**Hand-over after the visit: folding camera quadcopter**

The customer is a brand that sells hobby electronics from its own web shop. It wants a small folding quadcopter with a camera for first-time pilots, who fly in the living room and in calm gardens at 5 to 35 °C. It plans 30,000 a year.

What they need:

- Ready to fly, battery in, it must weigh under 200 g. Above that, their buyers have to register it.
- 18 minutes in the air on one charge.
- It ships and travels folded. The frame must fit a tray 160 x 95 mm and 65 mm deep. The tray leaves slack around it for the blades, so don't count those.
- The pilot turns the camera from level to straight down in flight, within 3 seconds. Live picture goes to a phone, recordings to a microSD card.
- It holds its position indoors when the sticks are let go.
- Control and picture reach 100 m in the open.

Returns are what hurts them. Most come from crashes and from batteries forced in the wrong way. So:

- It should survive a 1 m fall onto a wooden floor, and a bump against a door frame should not break an arm.
- A customer can change a blade with one small screwdriver. Their repair desk can change a motor without soldering.
- The battery comes out by hand, without tools, and cannot be put in upside down.
- The battery charges from the 5 V micro-USB B lead that they already pack. It travels by air parcel, so it has to pass the UN 38.3 transport tests.

The shop price is about 90 euros, which leaves 30 euros for the craft at the factory gate, without transmitter and box. Processes and suppliers are open.

## Design

**What the brief comes down to**

At the 200 g limit each rotor carries 50 g, or 0.49 N. I set a weight budget of 185 g to keep something in hand. Weight, flight time and folded length pull against each other, and the price rules out buying my way out with costly motors. The harshest loads come from crashes, so the arms must give way before they break.

**Decisions**

1. **Large, slow rotors.** Hover power falls as the disc grows. A 142 mm disc has 0.0158 m², and 0.49 N on it needs at least 0.49 x √(0.49 / (2 x 1.2 x 0.0158)) = 1.8 W. A 75 mm propeller straight on the motor would need 142/75 = 1.9 times that. The motors' 20 W would become 38 W, and the flight would last less than 10 minutes. The rotors stand 187 mm apart across and 150 mm along, which leaves 8 mm between the discs on each side.

2. **Brushed motors with one gear stage.** Brushless motors would last longer, but each needs a six-transistor bridge. A brushed 8.5 x 20 mm motor needs one transistor and a diode, and the price decides for it.
   - The motor gives 0.56 mN m per ampere. Nine teeth drive 56, a ratio of 6.2, at about 90 %.
   - Hover takes 5.8 mN m at 5,300 rpm: 1.85 A.
   - With a full 3.7 V across it the motor takes 3 A, and the rotor gets 9.4 mN m at 6,700 rpm. Thrust goes with speed squared, so that is 1.6 times hover, or 0.78 N a rotor. The pack's own resistance brings it down to an estimated 1.3 times.
   - A blocked motor would draw 3.7 / 0.41 = 9 A. The controller reads a shunt under each transistor and cuts it.

3. **Arms on two levels.** From hinge to pod end an arm measures 93 mm. Two in line along the flank would need 186 mm, and the tray has 160. So the front arms lie with their undersides at 24.5 mm and the rear ones at 8.5 mm, and they cross when folded. The front arms fold first; their pods pass 0.6 mm above the open rear arms. The rear rotor decks stand 9 mm above their arms' undersides, so the two pairs of discs differ by only 7 mm in height.

4. **A hinge that yields.** Each arm turns 127.5° on a 5.4 mm post, half of it on each shell, with one 1.7 mm screw from below. Lift acts along the hinge axis, so it cannot fold the arm. A locking pin would hold harder, but it would pass a knock on to the arm. I use an acetal leaf with a tooth instead.
   - At full lift the leaf presses with 7 N on a flank 15° from the radius: 7 / tan 15° x 5.9 mm = 0.15 N m. The pull along the leaf lifts the tooth a little early and friction holds it longer, so I count on 0.12 to 0.19 N m, to be tested.
   - The rotor's reaction also pushes toward folding, but with 0.0094 N m at most.
   - At the rotor, 81.5 mm out, a knock of 1.5 to 2.3 N folds the arm. A bump from ahead therefore folds a front arm.
   - A wave washer takes up the play.

5. **Battery from the tail.** A hatch in the back would cut through the upper shell, which carries the hinges. The pack slides in from behind over a well screwed above the flight board. Bevels on its lower edges pass two keys in the well, and the lid's square edges do not. Two pinched catches hold it. The well's collar stops the pack, so the push does not reach the header's solder joints.

6. **One cell, 3.7 V and 1,800 mAh.** It holds 6.7 Wh and weighs 38 g. Two cells in series would need balancing and a dearer charger. Fuse, protection, charger and power switch sit in the pack, so it is protected by itself in the post. The cell has 1.2 mm free above it to swell.
   - A pouch cell takes charge only up to about 45 °C, so the charger is set to 0.16 A. At 1 A it would turn (5 - 3.7) x 1 = 1.3 W into heat and warm the pack's inside by an estimated 39 °C, or 30 °C a watt. That makes 64 °C in a room of 25 °C and 74 °C in one of 35 °C.
   - At 0.16 A a cell emptied to 3.0 V brings a rise of (5 - 3.0) x 0.16 x 30 = 9.6 °C, and a fuller one less. A charge takes a little over 1.8 / 0.16 = 11.3 hours.

7. **Camera in a tilting drum.** A fixed lens cannot look down, and a hanging gimbal would need taller legs. The drum turns on side pins in a notch that is open ahead and below. A 2 g servo drives it through two gears of 26 teeth. It is rated at 6 mN m, against about 2 mN m from the foam ring that keeps the drum from rattling. A second camera looks down through the belly to hold position.

8. **Plugs for repair.** Each motor and light has its own leads and plug, which pass a 2.4 x 6.4 mm hole in the arm's roof. Motor plugs have two poles and light plugs three, so they cannot be swapped.

**Materials and making, at 30,000 a year**

- Shells, arms, pods, well, hubs and battery case: ABS, injection moulded. Walls are mostly 1.0 to 1.25 mm, to save weight. The seam steps to the middle of each arm, so each shell forms half a hinge without slides there.
- Blades: polypropylene, moulded in two hands, because it bends where ABS would crack.
- Pinions nylon, wheels and detents acetal, drum halves nylon, lenses and light guide polycarbonate: all moulded.
- Rotor shafts: 420 stainless wire, cut on a header, knurled, cross-drilled, hardened and ground.
- Nose pad: pressed rubber. Foot pads, foam pads and the cell's insulating paper: die-cut.
- Flight and video boards: four layers. Battery board: two layers of heavy copper.
- Bought: motors, oiled bushes, servo, two cameras, cell, switch, connectors, shrink sleeves, wave washers and 45 tapping screws in three diameters.

**Leads and aerials**

Four 0.8 mm leads run in each arm, on the side to which it folds, so that folding slackens them. Shrunk sleeves behind two combs take their pull. The control aerial stands in the nose and the Wi-Fi aerial lies across the tail, about 100 mm apart.

**Assembly**

1. Fit flow camera and video board in the lower shell, then drum, servo and saddle; plug in the flat cables.
2. Screw down the flight board with its battery header.
3. Build each arm: bushes, motor with pinion, shaft with wheel, pod top with light, leads, wire cover, pod base.
4. Set arms and detents in place, plug in the leads, screw down the well and lay in the wave washers.
5. Close the upper shell from above; drive four pivot and two shell screws from below.
6. Fit the propellers, each with one cross screw.
7. Fill and weld the pack, slide it in, calibrate and fly.

**Check against the brief**

The model that follows does not have the lighter mouldings and the larger cell asked for below; they hold up its release.

- Under 200 g: to be tested. The estimate with leads and aerials is 198 g, over my budget and only about 2 g below the limit. The first build must be weighed.
- 18 minutes: missed. The craft takes 22.5 W, and with the loss in the pack the cell gives 6.5 A: 1.8 / 6.5 x 60 = 16.6 minutes from an emptied cell; I count on 16. A cell large enough for 18 would break the weight limit. So 8 g must come out of the shells, arms and pods, and 4 g of that go into a cell a tenth larger, with a pack to suit. At 194 g the motors take 20 x (194/200)^1.5 = 19.1 W, the cell gives 6.3 A, and 1.98 / 6.3 x 60 = 18.9 minutes from an emptied cell, too close to promise before a timed flight. If that falls short, or the thinner walls fail the 1 m fall, the customer must say whether 16 minutes will do.
- Tray: met, at 140 x 85 x 58 mm without blades, in 160 x 95 x 65. The two blades of a rotor lie in one plane and cannot stack, so at least one of them stands out past the pod.
- Camera: met, 90° at 45° a second takes 2 seconds of the 3 allowed.
- Picture to the phone and microSD slot: provided; the picture is to be tested with the 100 m reach.
- Position hold: to be tested.
- 1 m fall and door frame: to be tested. The arm yields in its folding direction only. A bump from the side presses it against its stop, and the load on its heel and the shell's wall must be worked out before release.
- Blade change: met, two screws in the hub cap.
- Motor change without solder: met, but 14 screws have to come out, because the plugs lie under the well.
- Battery by hand and one way up: met. Upside down, the lid's edges meet the keys by 1.4 mm, and the bay leaves only 0.3 mm to lift over them.
- Micro-USB charging: provided, but a charge takes over 11 hours, because a faster one would overheat the cell with this linear charger. The customer has to accept that, or the battery board needs a switching charger, which wastes less. UN 38.3: to be tested.
- 5 to 35 °C: flight and charging to be tested. In a room of 35 °C the pack's inside reaches an estimated 35 + 9.6 = 44.6 °C on charge, only just under the cell's 45 °C, and a thermistor pauses the charge if the cell gets too hot.
- 30 euros: not costed; the whole parts list must be priced before release. Brushed motors, a single cell, moulded gears and plain ABS serve it.

One more weak spot: on a nearly empty cell at 3.3 V, full throttle lifts only about 1.1 times the weight by estimate, so the controller lands the craft there. If test flights show too little left to steer with, it must land at a higher voltage.

design.py (build123d, millimetres) builds the pieces and their assembly, and ends with product, the parts list, where each made piece names the folder of its shop programs. Its other words: bodies: what moves as one, the first standing still; joins: how the copies of a body hold; joints: a tree, each at 0 in the pose drawn; flexible: thin and springy; stops: copies that meet at the end of a range; couples: gears, screws, belts and cables; cables: drawn only; order: each copy with the way it comes from, and how far; show: about six seconds of the product at work; bends: pressed aside as the other moves; limbs: a latch, tab or flap that bends as part of its piece; yearly: how many are made in a year; spec: the ratings, loads, sizes and flows of such a product; drives: what moves each axis; balances: it walks, flies, swims or balances. Part 1 of 3:

FILE: design.py
"""Folding camera quadcopter: four geared rotors on arms that fold on two levels, and a tilting nose camera."""
import math
from functools import cache

from build123d import *


# ---- Moulding and screws
WALL = 1.25                                 # upper shell and shoulders
BELLY_WALL = 1.15                           # lower shell
THIN = 1.0                                  # arms, well, drum and pod tops
SKIN = 1.1                                  # pod bases and wire covers
DRAFT = 0.7
SMALL = dict(pilot=1.1, clear=1.6, well=3.0, boss=3.3)      # 1.4 mm tapping screw
LARGE = dict(pilot=1.35, clear=1.9, well=3.5, boss=3.8)     # 1.7 mm tapping screw

# ---- Axes
PIVOT_X, PIVOT_Y = 29.5, 25
ARM_LENGTH, ARM_ANGLE = 81.5, 38            # pivot to rotor; open, from abeam
FOLD = 127.5                                # until the pod lies against the body's flank
ARM_Z = {"front": 24.5, "rear": 8.5}        # underside of each arm
DECK_Z = {"front": 24.5, "rear": 17.5}      # underside of each motor deck, the zero of all pod heights
ROTOR_ANGLE = {"front": 52.5, "rear": -49}
BLADE_PIVOT = 6.5
BLADE_SWING = 90
TILT_Y, TILT_Z, TILT = -55.3, 16, 90

# ---- Body
HALF_WIDTH, WAIST_Z = 18, 21
BACK_Z, BELLY_Z, NOSE_Y, TAIL_Y = 51, 5, -65, 65.5
FACET_X, BEVEL = 14, 0.9                    # the flat faces end here; the bevels fall so much a millimetre
CHIN, CHIN_END_Y, CREASE_Z, BROW_FOOT = 10, -52, 29, (-61, 39.6)
BROW_SIDE, BROW_RIDGE = [(-58, 47), (-47, 51)], [(-57.5, 49.5), (-44, 52.8)]
CROWN_Y, TAIL_FOOT = 10, (57, 12)
SEAM = [(-90, 26.6), (-58, 26.6), (-46, 29.5), (-8, 29.5), (8, 13.5), (42, 13.5), (54, 29), (90, 29)]   # behind the shoulders
RAMP_Y, RAMP_END_Y, RAMP_DEPTH, RAMP_HALF = 26, 63.3, 3, (9.5, 8.5)
CHARGE_LIGHTS = [(-5.5, 33), (-2.9, 37), (2.9, 37), (5.5, 33)]
LIGHT_HOLE, GUIDE_Y, GUIDE_Z, GUIDE_SIZE = 1.25, 35, 48.6, (15, 8, 1.3)
NOTCH_HALF, NOTCH_END_Y = 6.6, -49.5
NOSE_PAD, NOSE_PAD_Y, PAD_SINK = (21.4, 5), -43.5, 0.2
NOSE_SCREW = (14.4, -40)
TABS_Y = (-49, 10, 39)                      # locate the upper shell
VENTS_X, VENTS_Y, VENT = (-7.5, -4.5, -1.5, 1.5, 4.5, 7.5), (-6, 45), (1.3, 13)
CARD_Y, CARD_SLOT = -6, (12, 2.3)           # takes a microSD card, 11 x 1 mm
CARD_SOCKET, CARD_MOUTH = (14.6, 14.5), 16.5        # push-push; the latched card stands 1.5 out of this mouth, flush with the flank
FINGER_HOLE, FINGER_FLARE = 7, 0.6          # lets a fingertip follow the card through the wall
AERIAL_D, AERIAL_SLIT = 0.8, 0.75
TAIL_AERIAL, TAIL_CLIPS_X, NOSE_CLIP = (58.5, 15), 8, (-7.2, -42)

# ---- Shoulders, about the pivot: x outward, y the way the arm folds
LUG_HALF, LUG_END, LUG_CORNER, LUG_HEIGHT = 7.5, 7.8, 2, 5.1
LUG_ROOT, FLARE_X, FLARE_R = -16, -7, 5
LUG_RIM, LUG_RECESS, LUG_GAP = 1.5, 0.9, 0.15
STOP_X, HEEL_Y = -2.8, (-5.3, -7.4)         # the end of the wall that stops the open arm, and the face of the heel that meets it
JOURNAL, JOURNAL_PLAY, THRUST_RING = 5.4, 0.2, 7.2
WAVE_WASHER, WAVE_SINK, WAVE_FITTED = (6.7, 9.3), 1.1, 0.4      # lies sunk in its pocket, and presses the arm onto the lower thrust ring with 13 N
DETENT_Z, DETENT_HEIGHT, DETENT_DEPTH, DETENT_PRELOAD = 5.2, 4.4, 0.5, 0.2
DETENT_LEAF, DETENT_LENGTH = (1.6, 1.1), 9.6      # thickness at root and tooth; 7 N at full lift
DETENT_KEY, KEY_RISE = [(-12.9, -4.4), (-9.5, -4.4), (-11.3, 1), (-12.9, 1)], 1     # it stands higher than the spring, and takes it before the tooth meets the arm
DETENT_ANGLE, TOOTH_TIP, TOOTH_LEAD = 180 + FOLD / 2 - ARM_ANGLE, 0.3, (0.4, 1.2)
# From the radius. The steep flank keeps the arm open with 0.12 to 0.19 N m, the washer's friction included. The flat one is dragged toward
# the leaf's root as the arm unfolds, and still lifts up to a friction of 0.6
TOOTH_FLANKS = (15, 55)

# ---- Arms, from the pivot
ARM_HALF, ARM_HEIGHT, ARM_BEVEL = 6, 10, 1.5
SLOT_HALF, SLOT_FROM, SLOT_TO = 2, 14, 60
HEEL_TO, BEVEL_RUN_OUT = 17, (2.2, 2.6)     # toward the root the bevel ends here, drawn outward by so much
COVER_SCREW, COVER_FROM, COVER_SEAT = 9.2, 6, 1.5
BEAM_END = ARM_LENGTH - 19.3
LEAD_D, RAIL_Y = 0.8, 4.05                  # all four leads lie in the rail on the side to which the arm folds
COMBS_X, PAIR_Z = (19, 29), (2.3, 4.4)      # the light's pair and the motor's: the comb that takes its pull, and its height there
LEAD_SLEEVE = 6
MOUTH_X = (7, -0.6)                         # the side walls end here beside the hub: far back where the leads bow, and at the heel
NICK_X, NICK = 32, (3, 0.5)                 # in the side walls' lower edge, to prise the wire cover out

# ---- Rotor drives, from the rotor's axis and the deck's underside
MODULE, PINION_TEETH, GEAR_TEETH, SHIFT, BACKLASH = 0.3, 9, 56, 0.4, 0.08
MOTOR_X = -MODULE * (PINION_TEETH + GEAR_TEETH) / 2
MOTOR_D, MOTOR_LENGTH, MOTOR_SHAFT, MOTOR_SHAFT_LENGTH = 8.5, 20, 1, 4.4
MOTOR_KNURL, MOTOR_PAD = 1.06, (5, 1.5)      # the foam pad's square and free thickness
SLEEVE_D, SLEEVE_BORE, SLEEVE_TOP, TUBE_D, TUBE_TOP = 10.8, 8.75, 10, 6, 23.6
SLEEVE_RIB, SLEEVE_GRIP, SLEEVE_PRESS = 1.2, 6.5, 0.04      # six ribs hold the can lightly; the tower's steady takes its other end
STEADY_Z, STEADY_PLAY = 19, 0.1
SHAFT_D, SHAFT_FROM, SHAFT_TO, SHAFT_PLAY, SHAFT_POINT = 2, -3.6, 29.2, 0.05, 0.2
KNURL_D, KNURL_TO, CROSS_HOLE = 2.08, -1, 1.3
FLAT_FROM, FLAT_Y = 24.6, -0.68             # the flat that turns the hub's hole into line with the shaft's
BUSH_D, BUSH_LENGTH, BUSH_FLANGE = 4, 2.5, (5, 0.5)
GEAR_TOP, GEAR_FACE, GEAR_HUB = -0.6, 1.8, (4.6, 3)
PINION_TOP, PINION_FACE = -0.2, 3
LEAD_X, LEAD_HOLE = -16.6, (2.4, 6.4)       # passes the plugs of motor and light, 5.4 x 1.65 at most
POD_SCREW = (-8.3, 8.4)

# ---- Pods
POD_SEAM = [(-40, 1), (1, 1), (6, 5), (40, 5)]
POD_WAIST, POD_DRAFT = 3, 1
POD_FROM, POD_TO, POD_HALF, POD_CORNER = -14.6, 11.6, 12, 2
POD_ROOF = [(-17, 8.2), (-13, 12.1), (-1, 17.4), (10, 12.3), (14, 8)]      # the middle point is the pole of the arch
POD_CROWN, POD_RISE = 0.9, {"front": -0.5, "rear": 0.8}
POD_BOTTOM, POD_BELLY_R = {"front": -5.4, "rear": -7.8}, 40
TOWER_FROM, TOWER_TO, TOWER_HALF, TOWER_TOP, TOWER_BEVEL = -19, 7, 7.35, 23.1, 1.6
TOWER_SLOPE, TOWER_LEDGE = (4.6, 1.8), (9, 1.2)     # the roof falls away under a lagging blade; the ledge on the rear arm
TOWER_CORNERS = (1.3, 2.3)
TOWER_BOTTOM = {"front": -5, "rear": -9.1}
END_SLOTS_Y, END_SLOT_Z = (-3, 3), {"front": 13, "rear": 10}
SIDE_SLOTS_X, SIDE_SLOT_Z, SLOT_WIDTH = (-13.2, -7), 17, 1.7
GUARD_SLOT = (8.7, 2.4, 1.8)
FOOT_X, FOOT_SIZE, FOOT_PAD = -0.8, (9.6, 8.4), 1
PAD_SIZE, PAD_CORNER = (9.2, 8), 1.5
LENS_HALF, LENS_HEIGHT, LENS_CORNER, LENS_WALL, LENS_Z = 6.6, 5, 0.8, 1.2, 5
LENS_BACK = POD_TO - SKIN - 0.15 - LENS_WALL
LIGHT_BOARD = (13, 5, 0.8)

# ---- Propellers
HUB_FOOT, HUB_PLATE, HUB_SEAT, HUB_TOP, CAP_TOP = 24.35, 27.1, 28.8, 31.1, 33.5
HUB_HALF, STEM_D, STEM_FLAT, POST_D, CROSS_Z = 3.4, 5.4, 2.4, 3, 25.8
CAP_SIZE, CAP_GROOVE, CAP_POCKET = (22, 7.6), (8.6, 1, 0.7), (9.3, 2.8)
BLADE_LENGTH, ROOT_R, ROOT_THICK = 68, 3.5, 2.2
GATE_FLAT = 0.4                             # on the root's end; keeps the gate's stub clear of the hub
BLADE_Z = (HUB_SEAT + HUB_TOP) / 2
LEADING_EDGE = [(7, 7.2), (11, 8.6), (17, 8.6)]
TRAILING_CORNER, TIP_HALF = (17.5, -11), 4.3
# station, leading and trailing edge of the skin, height of the chord's middle, pitch, camber, thickness
BLADE_ROWS = [(3.5, 9, -9, 0, 0, 0, ROOT_THICK), (10, 10, -11, -1.4, 11, 0.7, 1.6), (17.5, 10, -12.5, -3.1, 16.5, 1.6, 1.2), (29, 9, -11, -3.4, 15.5, 1.5, 1.1),
              (41, 8, -9, -3.7, 14, 1.2, 1), (53, 7, -7.5, -4.1, 12, 0.9, 0.95), (66, 6, -6, -4.5, 10, 0.75, 0.9)]

# ---- Nose camera and its drive
DRUM_R, DRUM_HALF, SNOUT, SNOUT_R, SNOUT_CHIN = 8, 6.2, 9.3, 6, 5
LENS_D, BARREL_D, CAMERA_BOX = 8, 7, (8.5, 1, 4.5)        # the module's square and its two ends along the view
TRUNNION_D, TRUNNION_END, SEAT_X = 3, 10.2, (8.5, 9.9)
TRUNNION_PLAY, SEAT_LEAD = 0.1, 0.5
FRICTION_RING, RING_SQUEEZE = (7, 1.5), 0.5               # foam, drawn free; it brakes the drum with about 2 mN m
DRUM_SCREW, RIBBON_ANGLE, RIBBON_WIDTH = -4.3, 135, 6.5
TILT_MODULE, TILT_TEETH, TILT_FACE = 0.5, 26, 1.8
TILT_CLEAR = 0.4                                          # between the servo's gear and the drum's flank
SERVO_Y = TILT_Y + TILT_MODULE * TILT_TEETH
SERVO_X, SERVO_LENGTH, SERVO_THICK, SPLINE_D = (-11.3, 4.5), 16, 8.2, 3
SPLINE_PRESS = 0.08
SADDLE_Z, SADDLE_SCREW = TILT_Z + SERVO_THICK / 2, (12.7, -52)
NOSE_AERIAL_Z = SADDLE_Z + WALL + AERIAL_D
FLOW_Y, FLOW_SIZE, FLOW_LENS = 25, (8, 4.5), 4.4

# ---- Boards
FLIGHT_BOARD, FLIGHT_AT = (27, 68, 0.8), (0, 4.8, 17)
FLIGHT_HOLES = [(x, y) for x in (-10.5, 10.5) for y in (-30, 30)]
VIDEO_BOARD, VIDEO_AT = (30, 41, 0.8), (0, -2, 10.2)
VIDEO_HOLES = [(12, -17.5), (-12, 17.5)]
PACK_BOARD, PACK_BOARD_AT = (20, 87, 0.8), (0, 20.7, 41.6)
PACK_BOARD_HOLES = [(-7, 32), (7, 32)]
SOCKET_X, SOCKET_Y, POLES = 8, {"motor": 18.3, "light": 24.4}, {"motor": 2, "light": 3}      # on the flight board; neither plug fits the other's socket
SOCKET_PITCH, SOCKET_SIZE = 1.2, (3, 4.5, 1.65)     # Molex Pico-EZmate, 3 A: width beyond the poles, depth, height; socket and plug as one piece
SERVO_SOCKET, VIDEO_SOCKET, RADIO_SOCKET = (0, -26), (9.8, 4), (-10.6, 8)      # on the flight board
VIDEO_PADS, RIBBON_SOCKETS = [(13, 9.5 + 2.7 * k) for k in range(4)], [(0, -16.2), (0, 16.2)]     # on the video board
WIFI_MODULE, WIFI_SOCKET = (-6.4, -1.5), (-11.4, 3, 2.4)
CELL_PADS, LIGHT_PADS = (8.2, -40.5), 3.5

PACK_Z, PACK_RIM, PACK_FROM, PACK_HALF, PACK_WALL = SEAM[-1][1], 45.4, -24.2, 15, 1.15
PACK_WAIST_Y, PACK_TAIL_HALF = 49.6, 11.9   # the tail stops the pinched catches before they are overstrained
PACK_CORNER, PACK_CHIN, LID_LEAD, MOUTH_LEAD = 1.5, 1.3, 0.7, 0.8     # lead-ins: the nose's sides, bottom and top, and the bay's lintel
PACK_KEY, KEY_FROM = 1.8, 45                # the lower edges are bevelled, and pass two keys in the bay that refuse the lid's square ones
CELL, CELL_Y = (27, 65, 10), 15.5           # 1.2 mm lie free above it, for it to swell
CELL_SHIELD = (24, 65, 0.25)                # insulating paper under the board
CELL_FRONT, SOCKET_END = CELL_Y - CELL[1] / 2, -18.6
CATCH_Y, CATCH_BARB, CATCH_THICK, CATCH_END, CATCH_BEND = 61, 0.65, 1.6, 71.5, 4.6     # pinched in by so many degrees
GRIP_RIBS, GRIP_RIB, GRIP_HOOK = (65.6, 67.6), 0.5, 1.5       # on the catches' finger pads
BAY_HALF, BAY_TOP, RAIL = 15.2, 46.7, 1.2
OVERTRAVEL = 0.3                            # the pack goes in so much further than its catches need
USB_X, BUTTON_X, BUTTON_Z, BUTTON_TRAVEL, BUTTON_PLAY = -4.8, 5.2, 43.85, 0.3, 0.3
SWITCH_BODY, SWITCH_PLUNGER = (4.7, 3.5, 1.65), (2.6, 1, 0.9)       # Panasonic EVQ-PU
CONTACT_X, CONTACT_Z, CONTACT_HALF, CONTACT_END, BLOCK_Y, BLOCK_TOP = 3, 35.5, 6, -19.5, (-29, -25.6), 39
WELL_FRONT, WELL_REAR, WELL_END, WELL_CUP, WELL_RAILS = (13.4, -33.6), (11, 44), 60.5, 3.4, (-12, 55)
WELL_WINDOWS = [(11.5, 20, 47), (47, 13, 17)]       # middle, width and length; clear of the arms' leads


# ---- Features that several pieces share
def lean(height, angle=DRAFT):
    return abs(height) * math.tan(math.radians(angle))


def polar(radius, angle):
    return radius * math.cos(math.radians(angle)), radius * math.sin(math.radians(angle))


def turned(points, angle):
    return [tuple(Vector(p).rotate(Axis.Z, angle))[:2] for p in points]


def oblong(x0, x1, y0, y1):
    return [(x0, y0), (x1, y0), (x1, y1), (x0, y1)]


def centred(x, y, width, length):
    return oblong(x - width / 2, x + width / 2, y - length / 2, y + length / 2)


def bevelled(x0, x1, half, near, far):
    """An oblong about the x axis with its corners cut off."""
    side = [(x0, half - near), (x0 + near, half), (x1 - far, half), (x1, half - far)]
    return side + [(x, -y) for x, y in side[::-1]]


def inset(points, distance):
    """The polygon with every side moved inward."""
    corners = [Vector(*p) for p in points]
    turn = math.copysign(1, sum(a.cross(b).Z for a, b in zip(corners, corners[1:] + corners[:1])))
    normals = [Vector(0, 0, turn).cross(b - a).normalized() for a, b in zip(corners, corners[1:] + corners[:1])]
    moved = [c + (m + n) * (distance / (1 + m.dot(n))) for c, m, n in zip(corners, normals[-1:] + normals, normals)]
    return [(v.X, v.Y) for v in moved]


def faceted(*rings, curve=None):
    """A solid through rings of points; the point at index curve is the pole of a parabola."""
    def sides(ring):
        pairs = list(zip(ring, ring[1:] + ring[:1]))
        return [Edge.make_bezier(*ring[k - 1:k + 2]) if k == curve else Edge.make_line(*p) for k, p in enumerate(pairs) if k + 1 != curve]

    faces = [Face(Wire(sides(rings[0]))), Face(Wire(sides(rings[-1])))]
    for near, far in zip(rings, rings[1:]):
        for e, f in zip(sides(near), sides(far)):
            a, b, c, d = e @ 0, e @ 1, f @ 1, f @ 0
            flat = e.geom_type == GeomType.LINE and abs((b - a).cross(d - a).normalized().dot(c - a)) < 1e-7
            faces.append(Face(Wire.make_polygon([a, b, c, d])) if flat else Face.make_surface_from_curves(e, f))
    return Solid(Shell(faces))


def level(points, z):
    return [(x, y, z) for x, y in points]


def block(points, z0, z1, draft=DRAFT):
    """A polygon at z0, drawn to z1 with draft: it narrows on the way, or widens if the draft is negative."""
    return faceted(level(points, z0), level(inset(points, lean(z1 - z0, draft)), z1))


def along_x(points, x0, x1):
    return faceted(*[[(x, y, z) for y, z in points] for x in (x0, x1)])


def along_y(points, y0, y1):
    return faceted(*[[(x, y, z) for x, z in points] for y in (y0, y1)])


def tapered(face, z0, z1, draft=DRAFT):
    """A sketch at z0, drawn to z1 with draft."""
    face = face.faces()[0]
    solid = Solid.extrude_taper(face if face.normal_at().Z > 0 else -face, (0, 0, abs(z1 - z0)), draft)
    return (solid if solid.center().Z * (z1 - z0) > 0 else solid.mirror(Plane.XY)).moved(Pos(0, 0, z0))


def peg(x, y, d, z0, z1, draft=DRAFT):
    """A round post or core pin from its root at z0 to its tip at z1, where it is d across."""
    plane = Plane((x, y, z0), x_dir=(1, 0, 0), z_dir=(0, 0, z1 - z0))
    if not draft:
        return Solid.make_cylinder(d / 2, abs(z1 - z0), plane)
    return Solid.make_cone(d / 2 + lean(z1 - z0, draft), d / 2, abs(z1 - z0), plane)


def rod(x, y, d, z0, z1):
    return peg(x, y, d, z0, z1, 0)


def lead_in(x, y, d, z, way, size=0.3):
    """The chamfer at the mouth of a bore that starts at z and runs along way."""
    return Solid.make_cone(d / 2 + size, d / 2 - size, 2 * size, Plane((x, y, z), x_dir=(1, 0, 0), z_dir=(0, 0, way)))


def cut(*solids):
    add(list(solids), mode=Mode.SUBTRACT)


def keep(solid):
    add(solid, mode=Mode.INTERSECT)


def beyond(seam, side, wide=90):
    """All that lies above (1) or below (-1) a seam, as a polygon."""
    return [*seam, (seam[-1][0], side * wide), (seam[0][0], side * wide)]


def seam_height(y):
    (y0, z0), (y1, z1) = next(pair for pair in zip(SEAM, SEAM[1:]) if y <= pair[1][0])
    return z0 + (z1 - z0) * (y - y0) / (y1 - y0)


def gear_face(module, teeth, shift, backlash, addendum=1):
    """Involute teeth of 20 degrees, one of them on +x; backlash is this wheel's share."""
    pressure, pitch = math.radians(20), module * teeth / 2
    base, tip, root = pitch * math.cos(pressure), pitch + module * (addendum + shift), pitch - module * (1.25 - shift)
    involute = lambda a: math.tan(a) - a
    thick = module * (math.pi / 2 + 2 * shift * math.tan(pressure)) - backlash
    half = lambda r: math.degrees(thick / (2 * pitch) + involute(pressure) - involute(math.acos(min(1, base / r))))
    start, edges = max(base, root), []
    radii = (start, (start + tip) / 2, tip)
    for k in range(teeth):
        at, step = 360 * k / teeth, 360 / teeth
        rise, fall = [polar(r, at - half(r)) for r in radii], [polar(r, at + half(r)) for r in radii[::-1]]
        gap = [fall[2], *([polar(root, at + half(root)), polar(root, at + step - half(root))] if root < base else []), polar(start, at + step - half(start))]
        edges += [Edge.make_three_point_arc(*rise), Edge.make_line(rise[2], fall[0]), Edge.make_three_point_arc(*fall)]
        edges += [Edge.make_line(a, b) for a, b in zip(gap, gap[1:])]
    return Face(Wire(edges))


# ---- Body
CORNERS = [("front", 1), ("front", -1), ("rear", 1), ("rear", -1)]
AHEAD = {"front": -1, "rear": 1}


def at_shoulder(solid, end, side):
    """A solid drawn about the pivot, brought to one of the four shoulders."""
    solid = solid.mirror(Plane.XZ) if end == "rear" else solid
    solid = solid.moved(Pos(PIVOT_X, AHEAD[end] * PIVOT_Y, ARM_Z[end]))
    return solid.mirror(Plane.YZ) if side < 0 else solid


def both_sides(solid):
    return [solid, solid.mirror(Plane.YZ)]


@cache
def hull(half, wall=0):
    """The faceted body, drafted for the upper (1) or the lower (-1) shell; with wall, the room inside it."""
    def ring(x, brow, shrink):
        tail = lambda z: (TAIL_Y - half * lean(1) * (z - PACK_Z), z)
        chin = (NOSE_Y - half * lean(CREASE_Z - CHIN), CHIN)
        outline = [chin, (NOSE_Y, CREASE_Z), BROW_FOOT, *brow, (CROWN_Y, BACK_Z), tail(BACK_Z), tail(TAIL_FOOT[1]), (TAIL_FOOT[0], BELLY_Z), (CHIN_END_Y, BELLY_Z)]
        return [(x, y, z) for y, z in inset(outline, shrink)]

    slant, edge = wall * math.hypot(1, BEVEL), HALF_WIDTH + 0.6
    facet, rim = FACET_X - (slant - wall) / BEVEL, BEVEL * (edge - FACET_X) + slant
    flank = [(HALF_WIDTH - wall - half * lean(1) * (z - WAIST_Z), z) for z in (0, 60)]
    with BuildPart() as body:
        add(faceted(ring(-edge, BROW_SIDE, rim), ring(-facet, BROW_SIDE, wall), ring(0, BROW_RIDGE, wall), ring(facet, BROW_SIDE, wall), ring(edge, BROW_SIDE, rim), curve=3))
        keep(along_y(flank + [(-x, z) for x, z in flank[::-1]], -80, 80))
        if half > 0:
            fall = RAMP_DEPTH / (RAMP_END_Y - RAMP_Y)
            ends = [(RAMP_Y - 4, RAMP_HALF[0]), (TAIL_Y + 1, RAMP_HALF[1])]
            cut(faceted(*[[(x, y, z) for x, z in oblong(-w - wall, w + wall, BACK_Z - wall - fall * (y - RAMP_Y), BACK_Z + 2)] for y, w in ends]))
    return body.part


def lug_outline(reach, corners, flare=True):
    """One side of a lug from the body outward: a fillet, a straight at reach, then the corners."""
    root = FLARE_X - FLARE_R
    if not flare:
        return [Edge.make_line(a, b) for a, b in zip([(LUG_ROOT, reach), *corners], corners)]
    way = math.copysign(1, reach)
    top, sag = reach + way * FLARE_R, FLARE_R * math.sqrt(0.5)
    arc = Edge.make_three_point_arc((root, top), (FLARE_X - sag, top - way * sag), (FLARE_X, reach))
    return [Edge.make_line((LUG_ROOT, top), (root, top)), arc, *[Edge.make_line(a, b) for a, b in zip([(FLARE_X, reach), *corners], corners)]]


def lug_height(end, half):
    """From the middle of the arm to the lug's outer face; the rear lower lug is flush with the belly."""
    return min(ARM_HEIGHT / 2 + LUG_HEIGHT, ARM_Z[end] + ARM_HEIGHT / 2 - BELLY_Z if half < 0 else 99)


def lug_side_view(height, flare, bevel):
    edges = lug_outline(height, [(LUG_END - bevel, height), (LUG_END + 1, height - bevel - 1), (LUG_END + 1, -1), (LUG_ROOT, -1)], flare)
    face = Face(Wire([*edges, Edge.make_line(edges[-1] @ 1, edges[0] @ 0)]))
    return Solid.extrude(Plane.XZ.offset(-20) * face, (0, -40, 0))


def from_arm_middle(solid, half):
    return (solid if half > 0 else solid.mirror(Plane.XY)).moved(Pos(0, 0, ARM_HEIGHT / 2))


@cache
def lug(end, half):
    """The outside of the upper or lower half of a shoulder."""
    height = lug_height(end, half)
    sides = [lug_outline(s * LUG_HALF, [(LUG_END - LUG_CORNER, s * LUG_HALF), (LUG_END, s * (LUG_HALF - LUG_CORNER))]) for s in (1, -1)]
    plan = Face(Wire([*sides[0], *sides[1], Edge.make_line(sides[0][0] @ 0, sides[1][0] @ 0), Edge.make_line(sides[0][-1] @ 1, sides[1][-1] @ 1)]))
    flare = (end, half) != ("rear", -1)
    with BuildPart() as body:
        add(tapered(plan, 0, height + FLARE_R + 1))
        keep(lug_side_view(height, flare, 1 if half > 0 else 1.8))
        if half > 0:
            rim = LUG_HALF - LUG_RIM
            panel = block(bevelled(LUG_ROOT - 2, LUG_END - LUG_RIM - 0.4, rim, 0.5, 1.2), height + FLARE_R + 1, 0)
            cut(panel - lug_side_view(height - LUG_RECESS, True, 0.1))
    return from_arm_middle(body.part, half)


@cache
def lug_room(end, half):
    reach, top = LUG_HALF - WALL, lug_height(end, half) - WALL - (LUG_RECESS if half > 0 else 0)
    tip, corner = LUG_END - WALL, LUG_CORNER - 0.6
    side = [(LUG_ROOT - 1, reach + 3), (-13, reach + 3), (-10, reach), (tip - corner, reach), (tip, reach - corner)]
    with BuildPart() as room:
        add(block(side + [(x, -y) for x, y in side[::-1]], -1, top))
        keep(along_y([(LUG_ROOT - 2, -2), (tip + 1, -2), (tip + 1, top - 2.3), (tip - 1.8, top + 0.5), (LUG_ROOT - 2, top + 0.5)], -20, 20))
    return from_arm_middle(room.part, half)


@cache
def arm_way():
    """The gap between the lugs. The upper wall's end stops the open arm where its root is solid; the other ends stand clear."""
    middle, clear = ARM_HEIGHT / 2, -ARM_HALF - 0.4
    outline = lambda stop: [(stop, -9), (10, -9), (10, 9), (clear, 9), (clear, 0), (stop, 0)]
    return block(outline(STOP_X + lean(middle)), middle, ARM_HEIGHT + LUG_GAP) + block(outline(STOP_X - 0.15), middle, -LUG_GAP)


def all_shoulders(make):
    return [at_shoulder(make(end), end, side) for end, side in CORNERS]


def battery_way():
    """The opening in the tail with its bevelled lintel, and the notch for the lid's tab."""
    side = [(BAY_HALF + 0.25, CATCH_Y - 5), (BAY_HALF + 0.25, CATCH_Y + 2.2), (HALF_WIDTH, CATCH_Y + 2.2), (HALF_WIDTH, 70)]
    lintel = along_x([(TAIL_Y - 3 * MOUTH_LEAD, BAY_TOP - MOUTH_LEAD / 2), (TAIL_Y + MOUTH_LEAD, BAY_TOP - MOUTH_LEAD / 2), (TAIL_Y + MOUTH_LEAD, BAY_TOP + 1.5 * MOUTH_LEAD)], -BAY_HALF, BAY_HALF)
    return [block(side + [(-x, y) for x, y in side[::-1]], PACK_Z - 2, BAY_TOP) + lintel, block(oblong(-RAMP_HALF[1], RAMP_HALF[1], RAMP_END_Y, 69), BAY_TOP - 1, BACK_Z + 1)]


def lug_roof(end):
    return ARM_HEIGHT / 2 + lug_height(end, 1) - LUG_RECESS - WALL


def upper_post(end):
    """Its shoulder reaches down into the washer's pocket."""
    roof, shoulder = lug_roof(end), ARM_HEIGHT - WAVE_SINK + WAVE_FITTED
    return peg(0, 0, WAVE_WASHER[1] - 0.5, roof + 0.3, shoulder) + peg(0, 0, JOURNAL, shoulder, ARM_HEIGHT / 2) - peg(0, 0, LARGE["pilot"], ARM_HEIGHT / 2 - 1, roof - 1)


def stop_pad(end):
    """Widens the end of the stop wall as far as the arm's round root allows"""
    x, wall = STOP_X + lean(ARM_HEIGHT / 2), WALL / 2 - LUG_HALF
    return block([(x, wall), (x, HEEL_Y[0] - 0.3), (x - 2, HEEL_Y[0] - 0.3), (x - 4, wall)], ARM_HEIGHT / 2, lug_roof(end) + 0.3, -DRAFT)


def detent_keeper(end):
    """Stands over the detent's anchor and keeps it on its key."""
    x, y = DETENT_KEY[-1]
    return block(oblong(x + 0.2, x + 0.2 + WALL, y + 0.5, y + 3.5), lug_roof(end) + 0.3, DETENT_Z + DETENT_HEIGHT + 0.05)


@cache
def make_upper_shell():
    x, y = NOSE_SCREW
    with BuildPart() as inner:
        add(both_sides(block([(x - 0.9, y - 2), (x + 4, y - 2), (x + 4, y + 2), (x - 0.9, y + 2), (x - 2, y + 0.9), (x - 2, y - 0.9)], BACK_Z, seam_height(y))))
        add(both_sides(block(oblong(11, 12.3, -20, 58), BACK_Z, BAY_TOP)))                                  # rails over the pack
        add(both_sides(block(oblong(BAY_HALF - 1, HALF_WIDTH, CATCH_Y - 0.15, TAIL_Y), BACK_Z, PACK_Z)))    # posts that the catches hook behind
        add(block(centred(0, GUIDE_Y, GUIDE_SIZE[0] + 1, GUIDE_SIZE[1] + 1), BACK_Z, GUIDE_Z))
        keep(hull(1, WALL / 2))
    with BuildPart() as shell:
        add([hull(1), *all_shoulders(lambda end: lug(end, 1))])
        cut(hull(1, WALL), *all_shoulders(lambda end: lug_room(end, 1)))
        keep(along_x(beyond(SEAM, 1), -50, 50))
        cut(*all_shoulders(lambda end: arm_way()))
        add([inner.part, *all_shoulders(upper_post), *all_shoulders(stop_pad), *all_shoulders(detent_keeper)])
        cut(*battery_way())
        cut(*both_sides(peg(x, y, LARGE["pilot"], seam_height(y) - 1, seam_height(y) + 7)))
        cut(*[rod(*at, LIGHT_HOLE, GUIDE_Z - 1, BACK_Z + 1) for at in CHARGE_LIGHTS])
    return shell.part


@cache
def camera_notch():
    """Open ahead and below, so that the lens swings from level to straight down."""
    foot = NOTCH_HALF + lean(TILT_Z)
    with BuildSketch(Plane.XZ) as arch:
        with BuildLine():
            Polyline((-NOTCH_HALF, TILT_Z), (-foot, 0), (foot, 0), (NOTCH_HALF, TILT_Z))
            ThreePointArc((NOTCH_HALF, TILT_Z), (0, TILT_Z + NOTCH_HALF), (-NOTCH_HALF, TILT_Z))
        make_face()
    return Solid.extrude(arch.sketch.face().moved(Pos(0, NOSE_Y - 2, 0)), (0, NOTCH_END_Y - NOSE_Y + 2, 0))


def card_slot():
    """With a flared finger hole in its middle; formed by a slide that draws toward +x."""
    z, start, flare = VIDEO_AT[2] + VIDEO_BOARD[2] + CARD_SLOT[1] / 2, HALF_WIDTH - WALL - 1, HALF_WIDTH - FINGER_FLARE
    with BuildPart() as slot:
        add(along_x(centred(CARD_Y, z, *CARD_SLOT), start, 60))
        with BuildSketch(Plane.XY.offset(z)):
            radius = FINGER_HOLE / 2
            Polygon(*[(x, CARD_Y + r) for x, r in ((start, 0), (60, 0), (60, radius + 1), (flare + 1, radius + 1), (flare, radius), (start, radius))], align=None)
        revolve(axis=Axis((0, CARD_Y, z), (1, 0, 0)))
    return slot.part.solid()


def lower_post(end):
    floor, middle = ARM_HEIGHT / 2 - lug_height(end, -1), ARM_HEIGHT / 2
    return peg(0, 0, THRUST_RING, floor + WALL / 2, -0.05) + peg(0, 0, JOURNAL, -0.05, middle)


def pivot_well(end):
    floor, middle = ARM_HEIGHT / 2 - lug_height(end, -1), ARM_HEIGHT / 2
    return peg(0, 0, LARGE["well"], floor - 1, middle - WALL) + rod(0, 0, LARGE["clear"], middle - 2, middle + 0.5)


def detent_seat(end, rib=False):
    """The detent's pedestal on the lug's floor, with its pointed key; rib: its inner edge, which runs on down the body's wall."""
    plan, top = inset(DETENT_KEY, -0.4), DETENT_Z + DETENT_HEIGHT
    if rib:
        (x, y0), (_, y1) = plan[0], plan[-1]
        return block(oblong(x, x + 1.3, y0, y1), DETENT_Z, BELLY_Z - ARM_Z[end], -DRAFT)
    key = faceted(level(DETENT_KEY, DETENT_Z), level(inset(DETENT_KEY, lean(DETENT_HEIGHT)), top), level(inset(DETENT_KEY, 0.4), top + KEY_RISE))
    return block(plan, DETENT_Z, ARM_HEIGHT / 2 - lug_height(end, -1) + WALL / 2, -DRAFT) + key


def aerial_clip(x, y, foot, z, turn=0):
    """A fork that pinches an aerial's wire at height z; the wire runs along x, or turned from there."""
    fork = block(centred(0, 0, WALL, AERIAL_SLIT + 2 * WALL), z + AERIAL_D, foot, -DRAFT) - block(centred(0, 0, 3, AERIAL_SLIT), z - AERIAL_D / 2, z + 2, -DRAFT)
    return fork.moved(Pos(x, y) * Rot(0, 0, turn))


def seat_lead(z, way):
    """The bevel along which the friction ring is squeezed into the plain half's seat, from the split at z."""
    return along_y([(0.5 - SEAT_X[0], z - way), (-SEAT_X[0] - SEAT_LEAD - 0.5, z - way), (0.5 - SEAT_X[0], z + way * (2 * SEAT_LEAD + 1))], TILT_Y - 4, TILT_Y + 4)


def trunnion_bore():
    return Solid.make_cylinder((TRUNNION_D + TRUNNION_PLAY) / 2, 2 * TRUNNION_END + 1, Plane.YZ.offset(-TRUNNION_END - 0.5)).moved(Pos(0, TILT_Y, TILT_Z))


def board_points(at, holes):
    return [(at[0] + x, at[1] + y) for x, y in holes]


def both_hands(x, y):
    return [(x, y), (-x, y)]


def servo_cradle():
    """A ledge with a low rim before and behind; the servo slides in until its gear meshes and its foot stops against the screw bosses."""
    front, seat = SERVO_Y - SERVO_THICK / 2, TILT_Z - SERVO_THICK / 2
    plan = lambda grow, start, end: oblong(SERVO_X[0] + start, SERVO_X[1] + end, front - grow, front + SERVO_LENGTH + grow)
    cradle = block(plan(0.1 + THIN, 2.5, 0.5), seat + 1.3, BELLY_Z, -DRAFT)
    return cradle - block(plan(0.1, 0, 2), seat + 2, seat, 0) - block(plan(-0.6, 0, -0.6), seat + 1, BELLY_Z + BELLY_WALL)


def lower_posts():
    """Each screw post of the lower shell: place, top, and screw."""
    return [*[(at, FLIGHT_AT[2], SMALL) for at in board_points(FLIGHT_AT, FLIGHT_HOLES)], *[(at, VIDEO_AT[2], SMALL) for at in board_points(VIDEO_AT, VIDEO_HOLES)],
            *[(at, SADDLE_Z, SMALL) for at in both_hands(*SADDLE_SCREW)], *[(at, PACK_Z - THIN, SMALL) for at in both_hands(*WELL_FRONT)],
            *[(at, PACK_Z - WELL_CUP, SMALL) for at in both_hands(*WELL_REAR)]]


def belly_openings():
    """Screw wells, vents and the downward window, all formed from below"""
    x, y = NOSE_SCREW
    floor = BELLY_Z + WALL
    well = peg(x, y, LARGE["well"], 0, seam_height(y) - WALL) + rod(x, y, LARGE["clear"], seam_height(y) - 2, seam_height(y))
    return [*both_sides(well), *all_shoulders(pivot_well), rod(0, FLOW_Y, FLOW_LENS + 0.2, 0, floor),
            *[block(centred(x, y, *VENT), BELLY_Z - 1, BELLY_Z + BELLY_WALL, 0) for x in VENTS_X for y in VENTS_Y]]


@cache
def make_lower_shell():
    x, y = NOSE_SCREW
    floor = BELLY_Z + WALL
    with BuildPart() as inner:
        add([peg(*at, screw["boss"], BELLY_Z, top) for at, top, screw in lower_posts()])
        add(both_sides(peg(x, y, LARGE["well"] + 2 * THIN, BELLY_Z, seam_height(y))))
        add(both_sides(block(oblong(x, x + 4, y - 2.4, y + 2.4), BELLY_Z, seam_height(y))))
        add(both_sides(block(oblong(WELL_FRONT[0], HALF_WIDTH, WELL_FRONT[1] - 1, WELL_FRONT[1] + 1), BELLY_Z, PACK_Z - THIN - 0.5)))
        add(both_sides(block(oblong(SEAT_X[0] + 0.3, SADDLE_SCREW[0], SADDLE_SCREW[1] - 1.5, SADDLE_SCREW[1] + 0.5), BELLY_Z, TILT_Z - 0.5)))
        add(all_shoulders(lambda end: detent_seat(end, True)))
        for tab in TABS_Y:
            add(both_sides(block(oblong(15.25, 19, tab - 1.1, tab + 1.1), BELLY_Z, seam_height(tab) - 0.3)))
        add(both_sides(block(oblong(SEAT_X[0], SEAT_X[1], TILT_Y - 3.5, TILT_Y + 3.5), TILT_Z, BELLY_Z, -DRAFT)))
        cut(seat_lead(TILT_Z, -1))
        add([servo_cradle(), *both_sides(aerial_clip(TAIL_CLIPS_X, TAIL_AERIAL[0], BELLY_Z, TAIL_AERIAL[1]))])
        add(block(centred(0, FLOW_Y, *[FLOW_SIZE[0] + 0.2 + 2 * WALL] * 2), BELLY_Z, floor + 2.8, 0))
        cut(block(centred(0, FLOW_Y, *[FLOW_SIZE[0] + 0.2] * 2), floor + 3, floor, 0))
        add(block(centred(0, NOSE_PAD_Y, NOSE_PAD[0] + WALL, NOSE_PAD[1] + WALL), BELLY_Z, floor + PAD_SINK, 0))
        keep(hull(-1, BELLY_WALL / 2))
        for tab in TABS_Y:
            add(both_sides(block(oblong(15.3, HALF_WIDTH - WALL - 0.25, tab - 0.8, tab + 0.8), seam_height(tab) - 0.5, seam_height(tab) + 2, 0)))
    with BuildPart() as shell:
        add([hull(-1), *all_shoulders(lambda end: lug(end, -1))])
        cut(hull(-1, BELLY_WALL), *all_shoulders(lambda end: lug_room(end, -1)))
        keep(along_x(beyond(SEAM, -1), -50, 50))
        cut(*all_shoulders(lambda end: arm_way()), camera_notch(), card_slot())
        add([inner.part, *all_shoulders(lower_post), *all_shoulders(detent_seat)])
        cut(*belly_openings())
        cut(*[peg(*at, screw["pilot"], top + 1, max(top - 5.5, floor + 0.1)) for at, top, screw in lower_posts()])
        cut(trunnion_bore())
        cut(block(centred(0, NOSE_PAD_Y, NOSE_PAD[0] + 0.2, NOSE_PAD[1] + 0.2), BELLY_Z - 1, BELLY_Z + PAD_SINK, 0))
    return shell.part


@cache
def make_light_guide():
    """Origin at the middle of the face that lies under the back."""
    with BuildPart() as guide:
        Box(*GUIDE_SIZE, align=(Align.CENTER, Align.CENTER, Align.MAX))
        fillet(guide.edges().filter_by(Axis.Z), 1.5)
        add([rod(x, y - GUIDE_Y, LIGHT_HOLE - 0.25, 0, 1) for x, y in CHARGE_LIGHTS])
    return guide.part


@cache
def make_nose_pad():
    width, length = NOSE_PAD
    with BuildPart() as pad:
        Box(width, length, BELLY_Z + PAD_SINK, align=(Align.CENTER, Align.CENTER, Align.MIN))
        chamfer(pad.edges().group_by(Axis.Z)[0].filter_by(Axis.Y), 1.4)
    return pad.part


# ---- Arms
def deck_level(end):
    return DECK_Z[end] - ARM_Z[end]


def tooth_outline(tip, out):
    """A lopsided V on +x with a flat tip that points at the pivot, from radius tip to radius out; the steep flank comes first."""
    steep, flat = [TOOTH_TIP + lean(out - tip, angle) for angle in TOOTH_FLANKS]
    return [(out, -steep), (tip, -TOOTH_TIP), (tip, TOOTH_TIP), (out, flat)]


def arm_heel():
    """Carries the arm's flank on to the shoulder's wall."""
    face = turned([(STOP_X, y) for y in HEEL_Y], ARM_ANGLE)
    return block([*face, (HEEL_TO, 0.1 - ARM_HALF), (HEEL_TO, 0.5 - ARM_HALF), (face[0][0], 0.5 - ARM_HALF)], 0, ARM_HEIGHT)


def arm_room(end):
    """The channel under the arm, with the gap round the hub through which the leads leave; above them the walls thicken toward the root."""
    inner, roof, bevel = ARM_HALF - THIN, ARM_HEIGHT - THIN, ARM_BEVEL - 0.5
    end_x = ARM_LENGTH + MOTOR_X - (SLEEVE_D / 2 + 0.15 if end == "front" else -2)
    side = [(inner + lean(1), -1), (inner - lean(roof - bevel), roof - bevel), (inner - lean(roof) - bevel, roof)]
    (open_x, heel_x), flank = MOUTH_X, inner + lean(1)
    mouth = [(-9, ARM_HALF + 1), (open_x, ARM_HALF + 1), (open_x, 0), (5.5, 0), (5.5, -flank), (heel_x, -flank), (heel_x, -ARM_HALF - 1), (-9, -ARM_HALF - 1)]
    channel = along_x(side + [(-y, z) for y, z in side[::-1]], 4.6, end_x)
    gussets = [block([(4, s * 3.4), (4, s * ARM_HALF), (COMBS_X[0] - 1, s * ARM_HALF), (COMBS_X[0] - 1, s * (inner + 0.2))], DETENT_Z - 0.4, ARM_HEIGHT, -DRAFT) for s in (1, -1)]
    return (channel & block(oblong(4.6, end_x, -9, 9), -1, ARM_HEIGHT)) - gussets + block(mouth, -1, DETENT_Z - 0.4)


def under_deck(end):
    """The step under the arm's end, where the pod's base passes, and the room for the gears."""
    motor = ARM_LENGTH + MOTOR_X
    step = block(oblong(BEAM_END, motor + 1, -ARM_HALF - 0.3, ARM_HALF + 0.3), -1, THIN, 0)
    return step + block(oblong(motor, ARM_LENGTH + 20, -25, 25), -1, deck_level(end)) if end == "rear" else step


def arm_slot():
    outline = bevelled(SLOT_FROM, SLOT_TO, SLOT_HALF + 0.15, 1.2, 1.2)
    return block(outline, ARM_HEIGHT + 1, -1)


def arm_nicks():
    return block(centred(NICK_X, 0, NICK[0], 2 * ARM_HALF + 1), -1, NICK[1], 10)


def lead_comb(x):
    """A wall across the rail, with a slit for the four leads; one pair's sleeve stops against it."""
    root, tip = ARM_HEIGHT - THIN + 0.1, SKIN + 0.2
    section = [(x - lean(root - tip), root), (x + WALL + lean(root - tip), root), (x + WALL, tip), (x, tip)]
    return along_y(section, SLOT_HALF + 0.6, ARM_HALF - 0.8) - block(centred(x, RAIL_Y, 4, LEAD_D + 0.1), 1, PAIR_Z[1] + LEAD_D)


def motor_seat():
    """The room in the sleeve, about the motor's axis: a bore with six ribs that rise from a long lead-in."""
    grip, top = MOTOR_D - SLEEVE_PRESS, THIN + SLEEVE_GRIP
    with BuildPart() as seat:
        add(peg(0, 0, SLEEVE_BORE, SLEEVE_TOP + 1, THIN, 0.55))
        cut(*[block(centred(0, 0, SLEEVE_RIB + 0.2, SLEEVE_D), 0, SLEEVE_TOP - 0.5).rotate(Axis.Z, 60 * k) for k in range(3)])
        add([rod(0, 0, grip, THIN, top), Solid.make_cone(grip / 2, SLEEVE_BORE / 2 + 0.15, SLEEVE_TOP + 0.5 - top, Plane.XY.offset(top))])
    return seat.part


def tube_bores():
    """The bush seats and the relief between them, from the deck's underside: the lower half, then the upper."""
    middle = TUBE_TOP / 2
    return [rod(0, 0, BUSH_D - 0.03, mouth, mouth + way * (BUSH_LENGTH + 0.2)) + peg(0, 0, SHAFT_D + 0.9, mouth + way, middle) + lead_in(0, 0, BUSH_D, mouth, way, 0.2)
            for mouth, way in ((0, 1), (TUBE_TOP, -1))]


@cache
def make_arm(end, hand):
    """Hand 1 folds anticlockwise seen from above, and -1 is its mirror image."""
    deck, motor = deck_level(end), ARM_LENGTH + MOTOR_X
    at_deck = Pos(ARM_LENGTH, 0, deck)
    with BuildSketch() as plan:
        Circle(ARM_HALF)
        Rectangle(motor + 0.4, 2 * ARM_HALF, align=(Align.MIN, Align.CENTER))
    with BuildPart() as frame:
        x, y = POD_SCREW
        add(block([(MOTOR_X, -y - 1.2), (x + 1.6, -y - 1.2), (x + 2.4, -5.5), (0, -3.2), (0, 3.2), (x + 2.4, 5.5), (x + 1.6, y + 1.2), (MOTOR_X, y + 1.2)], 0, THIN))
        add([peg(x, s * y, SMALL["boss"] + 0.5, 0, THIN) for s in (1, -1)])
        add([peg(MOTOR_X, 0, SLEEVE_D, 0, SLEEVE_TOP), peg(0, 0, TUBE_D, 0, TUBE_TOP)])
        add(block(oblong(MOTOR_X, 0, -0.65, 0.65), 0, SLEEVE_TOP))
        cut(*[rod(x, s * y, SMALL["clear"], -1, 2) for s in (1, -1)], *tube_bores())
    with BuildPart() as arm:
        add([tapered(plan.sketch, 0, ARM_HEIGHT), arm_heel()])
        for s in (1, -1):
            bevel = [(ARM_HALF - ARM_BEVEL - 0.5, ARM_HEIGHT + 0.5), (ARM_HALF + 0.5, ARM_HEIGHT + 0.5), (ARM_HALF + 0.5, ARM_HEIGHT - ARM_BEVEL - 0.5)]
            cut(faceted(*[[(x, s * (y + out), z) for y, z in bevel] for x, out in (BEVEL_RUN_OUT, (HEEL_TO, 0), (BEAM_END, 0))]))
        cut(arm_room(end))
        add(peg(0, 0, JOURNAL + JOURNAL_PLAY + 2 * THIN, DETENT_Z, 0))
        add(block(bevelled(SLOT_FROM - THIN, SLOT_TO + THIN, SLOT_HALF + 0.15 + THIN, 1.8, 1.8), ARM_HEIGHT - 0.5, SKIN))
        add(peg(COVER_SCREW, 0, SMALL["boss"], ARM_HEIGHT - 0.5, COVER_SEAT + THIN))
        cut(arm_slot(), peg(COVER_SCREW, 0, SMALL["pilot"], 2, 7))
        cut(*[peg(0, 0, JOURNAL + JOURNAL_PLAY, z, ARM_HEIGHT / 2) for z in (-0.1, ARM_HEIGHT + 0.1)], lead_in(0, 0, JOURNAL + JOURNAL_PLAY, 0, 1), lead_in(0, 0, JOURNAL + JOURNAL_PLAY, ARM_HEIGHT - WAVE_SINK, -1))
        cut(rod(0, 0, WAVE_WASHER[1] + 0.2, ARM_HEIGHT - WAVE_SINK, ARM_HEIGHT))
        for angle in (DETENT_ANGLE + ARM_ANGLE, DETENT_ANGLE + ARM_ANGLE - FOLD):
            cut(block(turned(tooth_outline(ARM_HALF - DETENT_DEPTH, ARM_HALF + 1), angle), DETENT_Z - 0.6, ARM_HEIGHT + 0.1, -DRAFT))
        cut(under_deck(end), arm_nicks())
        add(frame.part.moved(at_deck))
        cut(motor_seat().moved(Pos(motor, 0, deck)), peg(motor, 0, 4.6, deck + 2, deck - 0.5, 2))
        add([lead_comb(x) for x in COMBS_X])
        cut(block(centred(ARM_LENGTH + LEAD_X, 0, *LEAD_HOLE), ARM_HEIGHT - THIN - 0.5, ARM_HEIGHT + 0.5, -2))
        if hand < 0:
            mirror(about=Plane.XZ, mode=Mode.REPLACE)
    return arm.part


@cache
def make_wave_washer():
    """Three waves of 0.15 mm strip, 0.75 high when free; a plain ring of its fitted height"""
    with BuildPart() as washer:
        with BuildSketch():
            Circle(WAVE_WASHER[1] / 2)
            Circle(WAVE_WASHER[0] / 2, mode=Mode.SUBTRACT)
        extrude(amount=WAVE_FITTED)
    return washer.part


@cache
def make_lead_sleeve():
    """Shrunk onto a pair of leads, along x"""
    with BuildPart() as sleeve:
        with BuildSketch(Plane.YZ):
            SlotCenterToCenter(LEAD_D, LEAD_D + 0.6, rotation=90)
            SlotCenterToCenter(LEAD_D, LEAD_D, rotation=90, mode=Mode.SUBTRACT)
        extrude(amount=LEAD_SLEEVE)
    return sleeve.part


@cache
def make_wire_cover():
    """Closes the arm from below; its tongue lies on the pod's base"""
    half = ARM_HALF - THIN - 0.1
    with BuildPart() as cover:
        add(block(oblong(COVER_FROM, BEAM_END, -half, half), 0, SKIN, 0))
        add(block(oblong(BEAM_END - 1, BEAM_END + 2.4, -2.5, 2.5), THIN, THIN + SKIN, 0))
        add(rod(COVER_SCREW, 0, SMALL["well"] + 2 * THIN, 0, COVER_SEAT + THIN))
        cut(rod(COVER_SCREW, 0, SMALL["well"], -1, COVER_SEAT), rod(COVER_SCREW, 0, SMALL["clear"], 0, 3))
        cut(block(bevelled(SLOT_FROM, SLOT_TO, SLOT_HALF, 1.2, 1.2), -1, 2, 0))
    return cover.part

@cache
def make_detent():
    """A tapered leaf with one tooth, drawn unloaded, on an anchor that lies over a key; about the pivot, and the same either way up"""
    face, tip, half = ARM_HALF + 0.35, ARM_HALF - DETENT_DEPTH - DETENT_PRELOAD, DETENT_HEIGHT / 2
    tooth, (root, thin), (deep, high) = tooth_outline(tip, face), DETENT_LEAF, TOOTH_LEAD
    leaf = turned([(face, -DETENT_LENGTH), *tooth, (face + thin, tooth[-1][1]), (face + thin, tooth[0][1]), (face + root, 1.5 - DETENT_LENGTH)], DETENT_ANGLE)
    back, corner, neck, _ = inset(DETENT_KEY, -THIN)
    anchor = [(neck[0] - 0.7, leaf[-1][1] - 0.3), (neck[0] - 0.8, leaf[-1][1] - 0.9), neck, corner, back, (back[0], leaf[0][1])]
    with BuildPart() as spring:
        with BuildSketch():
            Polygon(*(leaf + anchor)[::-1], align=None)
        extrude(amount=half, both=True)
        cut(faceted(*[level(inset(DETENT_KEY, -play), z) for play, z in ((0.2, -half), (0.02, 0.4 - half), (0.02, half - 0.4), (0.2, half))]))
        for s in (1, -1):
            cut(along_y([(tip - deep, s * (half - 2 * high)), (tip + deep, s * half), (tip - deep, s * half)], -2, 2).rotate(Axis.Z, DETENT_ANGLE))
    return spring.part


# ---- Pods
def pod_prism(outline, half, wall, z0, z1):
    """A pod's plan from z0 to z1, drafted for its top (1) or its base (-1)."""
    return faceted(*[level(inset(outline, wall + half * lean(1, POD_DRAFT) * (z - POD_WAIST)), z) for z in (z0, z1)])


POD_PLAN = bevelled(POD_FROM, POD_TO, POD_HALF, POD_CORNER, POD_CORNER)
TOWER_PLAN = bevelled(TOWER_FROM, TOWER_TO, TOWER_HALF, *TOWER_CORNERS)


@cache
def pod_top_form(end, wall=0):
    """The gabled cowl and the motor tower; with wall, the room inside them."""
    def gable(y, rise):
        outline = inset([(POD_ROOF[0][0], -9), *POD_ROOF, (POD_ROOF[-1][0], -9)], wall)
        return [(x, y, z + rise + POD_RISE[end]) for x, z in outline]

    eave, edge = POD_HALF - POD_CORNER - wall / 2, POD_HALF + 1
    drop = eave - edge
    plan = lambda z, more=0: level(inset(TOWER_PLAN, wall + more + lean(1, POD_DRAFT) * (z - POD_WAIST)), z)
    bevel = TOWER_BEVEL - 0.6 * wall
    with BuildPart() as form:
        add(pod_prism(POD_PLAN, 1, wall, -2, 20))
        keep(faceted(gable(-edge, drop), gable(-eave, 0), gable(0, POD_CROWN), gable(eave, 0), gable(edge, drop), curve=3))
        add(faceted(plan(-2), plan(TOWER_TOP - wall - bevel), plan(TOWER_TOP - wall, 0.45 * bevel)))
        cut(along_y([(TOWER_TO + 1, TOWER_TOP - 3.8 - 1.4 * wall), (TOWER_TO + 1, TOWER_TOP + 1), (TOWER_TO - 3.8 - 1.4 * wall, TOWER_TOP + 1)], -10, 10))
        (run, fall), roof = TOWER_SLOPE, TOWER_TOP - 1.07 * wall
        cut(along_y([(TOWER_FROM, roof - fall), (TOWER_FROM + 2 * run, roof + fall), (TOWER_FROM, roof + fall)], -10, 10))
    return form.part


def lens_window():
    with BuildSketch(Plane.YZ.offset(LENS_BACK)) as window:
        RectangleRounded(2 * LENS_HALF + 0.15, LENS_HEIGHT + 0.1, LENS_CORNER)
    return Solid.extrude(window.sketch.face(), (5, 0, 0)).moved(Pos(0, 0, LENS_Z))


def arm_notch(end):
    """Where the arm enters: through the front pod's top, and through the rear pod's base."""
    outline = oblong(TOWER_FROM - 2, TOWER_FROM + 2.2, -ARM_HALF - 0.25, ARM_HALF + 0.25)
    if end == "front":
        return block(outline, -1, ARM_HEIGHT + 0.1)
    return block(outline, 2, -deck_level(end) + THIN)


def tower_slots(end):
    slots = [block(centred(TOWER_FROM, y, 5, SLOT_WIDTH), TOWER_TOP + 1, END_SLOT_Z[end]) for y in END_SLOTS_Y]
    return slots + [block(centred(x, s * TOWER_HALF, SLOT_WIDTH, 4.6), TOWER_TOP + 1, SIDE_SLOT_Z) for x in SIDE_SLOTS_X for s in (1, -1)]


def motor_steady():
    """Three ribs under the tower's roof, which keep the motor's upper end in place"""
    with BuildPart() as steady:
        add(block(centred(MOTOR_X, 0, SKIN, 2 * TOWER_HALF), TOWER_TOP, STEADY_Z))
        add(block(oblong(MOTOR_X, -TUBE_D / 2 - 0.8, -SKIN / 2, SKIN / 2), TOWER_TOP, STEADY_Z))
        cut(rod(MOTOR_X, 0, MOTOR_D + STEADY_PLAY, STEADY_Z, TOWER_TOP), lead_in(MOTOR_X, 0, MOTOR_D + STEADY_PLAY, STEADY_Z, 1, 0.4))
    return steady.part


@cache
def make_pod_top(end):
    x, y = POD_SCREW
    with BuildPart() as bosses:
        add([peg(x, s * y, SMALL["boss"] - 0.2, 20, THIN) for s in (1, -1)])
        add([block(centred(x, s * (y + 2), 1.7, 4), 20, THIN) for s in (1, -1)])
        add([block(oblong(LENS_BACK - 0.05 - SKIN, LENS_BACK - 0.05, *sorted((s * (LENS_HALF + 0.1), s * POD_HALF))), LENS_Z, 20, -DRAFT) for s in (1, -1)])    # back the lens
        add(motor_steady())
        keep(pod_top_form(end, THIN / 2))
    with BuildPart() as top:
        add(pod_top_form(end))
        cut(pod_top_form(end, THIN))
        keep(along_y(beyond(POD_SEAM, 1), -30, 30))
        add(bosses.part)
        cut(*[peg(x, s * y, SMALL["pilot"], 0, THIN + 5.5) for s in (1, -1)])
        cut(lens_window(), *tower_slots(end), rod(0, 0, TUBE_D + 0.3, TOWER_TOP - 2, TOWER_TOP + 1))
        cut(block(centred(GUARD_SLOT[0], 0, *GUARD_SLOT[1:]), 8, 18, 0))
        if end == "front":
            cut(arm_notch(end))
        else:
            (width, size), foot = TOWER_LEDGE, POD_SEAM[0][1]
            add(faceted(*[level(oblong(TOWER_FROM - reach, TOWER_FROM + 0.5, -half, half), z) for reach, half, z in ((size, width / 2, foot), (size - 0.1, width / 2 - 0.1, foot + size / 2), (0, width / 2 - 0.2, foot + size))]))
    return top.part


@cache
def pod_base_form(end, wall=0):
    """The bowl under the gears, with the rear pod's foot; with wall, the room inside it."""
    bowl = Solid.make_sphere(POD_BELLY_R - wall, Plane((0, 0, POD_BOTTOM[end] + POD_BELLY_R), x_dir=(0, 0, 1), z_dir=(0, 1, 0)))
    bottom = TOWER_BOTTOM[end] + wall
    keel = bevelled(TOWER_FROM, -2, TOWER_HALF, TOWER_CORNERS[0], 5)
    plan = lambda z, more=0: level(inset(keel, wall + more - lean(1, POD_DRAFT) * (z - POD_WAIST)), z)
    with BuildPart() as form:
        add(pod_prism(POD_PLAN, -1, wall, -12, 8))
        keep(bowl)
        add(faceted(plan(bottom), plan(8)) if wall else faceted(plan(bottom, 0.6), plan(bottom + 0.6), plan(8)))
        if end == "rear":
            add(block(inset(bevelled(FOOT_X - FOOT_SIZE[0] / 2, FOOT_X + FOOT_SIZE[0] / 2, FOOT_SIZE[1] / 2, 1, 1), wall), FOOT_PAD - DECK_Z[end] + wall, -5, -3))
    return form.part


def pod_wells():
    x, y = POD_SCREW
    return [peg(x, s * y, SMALL["well"], -12, -THIN) + rod(x, s * y, SMALL["clear"], -2, 0) for s in (1, -1)]


@cache
def make_pod_base(end):
    x, y = POD_SCREW
    with BuildPart() as bosses:
        add([peg(x, s * y, SMALL["well"] + 2 * THIN, -12, 0) for s in (1, -1)])
        add([block(centred(x, s * (y + 2), 4.4, 4), -12, 0) for s in (1, -1)])
        keep(pod_base_form(end, THIN / 2))
    with BuildPart() as base:
        add(pod_base_form(end))
        cut(pod_base_form(end, SKIN))
        keep(along_y(beyond(POD_SEAM, -1), -30, 30))
        add(bosses.part)
        cut(*pod_wells(), lens_window())
        if end == "rear":
            cut(arm_notch(end))
    return base.part


@cache
def make_foot_pad():
    with BuildPart() as pad:
        with BuildSketch():
            RectangleRounded(*PAD_SIZE, PAD_CORNER)
        extrude(amount=FOOT_PAD)
    return pad.part


@cache
def make_lens():
    """Flush in its window, with two flanges behind the pod's wall; the light board lies on its back."""
    face, flange = POD_TO + 0.15, LENS_HALF + 1.3
    with BuildPart() as lens:
        with BuildSketch(Plane.YZ.offset(LENS_BACK)):
            RectangleRounded(2 * LENS_HALF, LENS_HEIGHT, LENS_CORNER)
        extrude(amount=face - LENS_BACK)
        add(block(oblong(LENS_BACK, LENS_BACK + LENS_WALL, -flange, flange), -LENS_HEIGHT / 2, LENS_HEIGHT / 2, 0))
        cut(block(oblong(LENS_BACK, face - LENS_WALL, 1.5 - LENS_HALF, LENS_HALF - 1.5), -LENS_HEIGHT, LENS_HEIGHT, 0))
    return lens.part


# ---- Rotor drives
@cache
def make_motor_can():
    """Coreless 8520 motor, shaft down; origin on its front face."""
    with BuildPart() as can:
        Cylinder(MOTOR_D / 2, MOTOR_LENGTH, align=(Align.CENTER, Align.CENTER, Align.MIN))
        chamfer(can.edges().filter_by(GeomType.CIRCLE), 0.3)
        cut(rod(0, 0, MOTOR_SHAFT + 0.04, 0, 6))
    return can.part
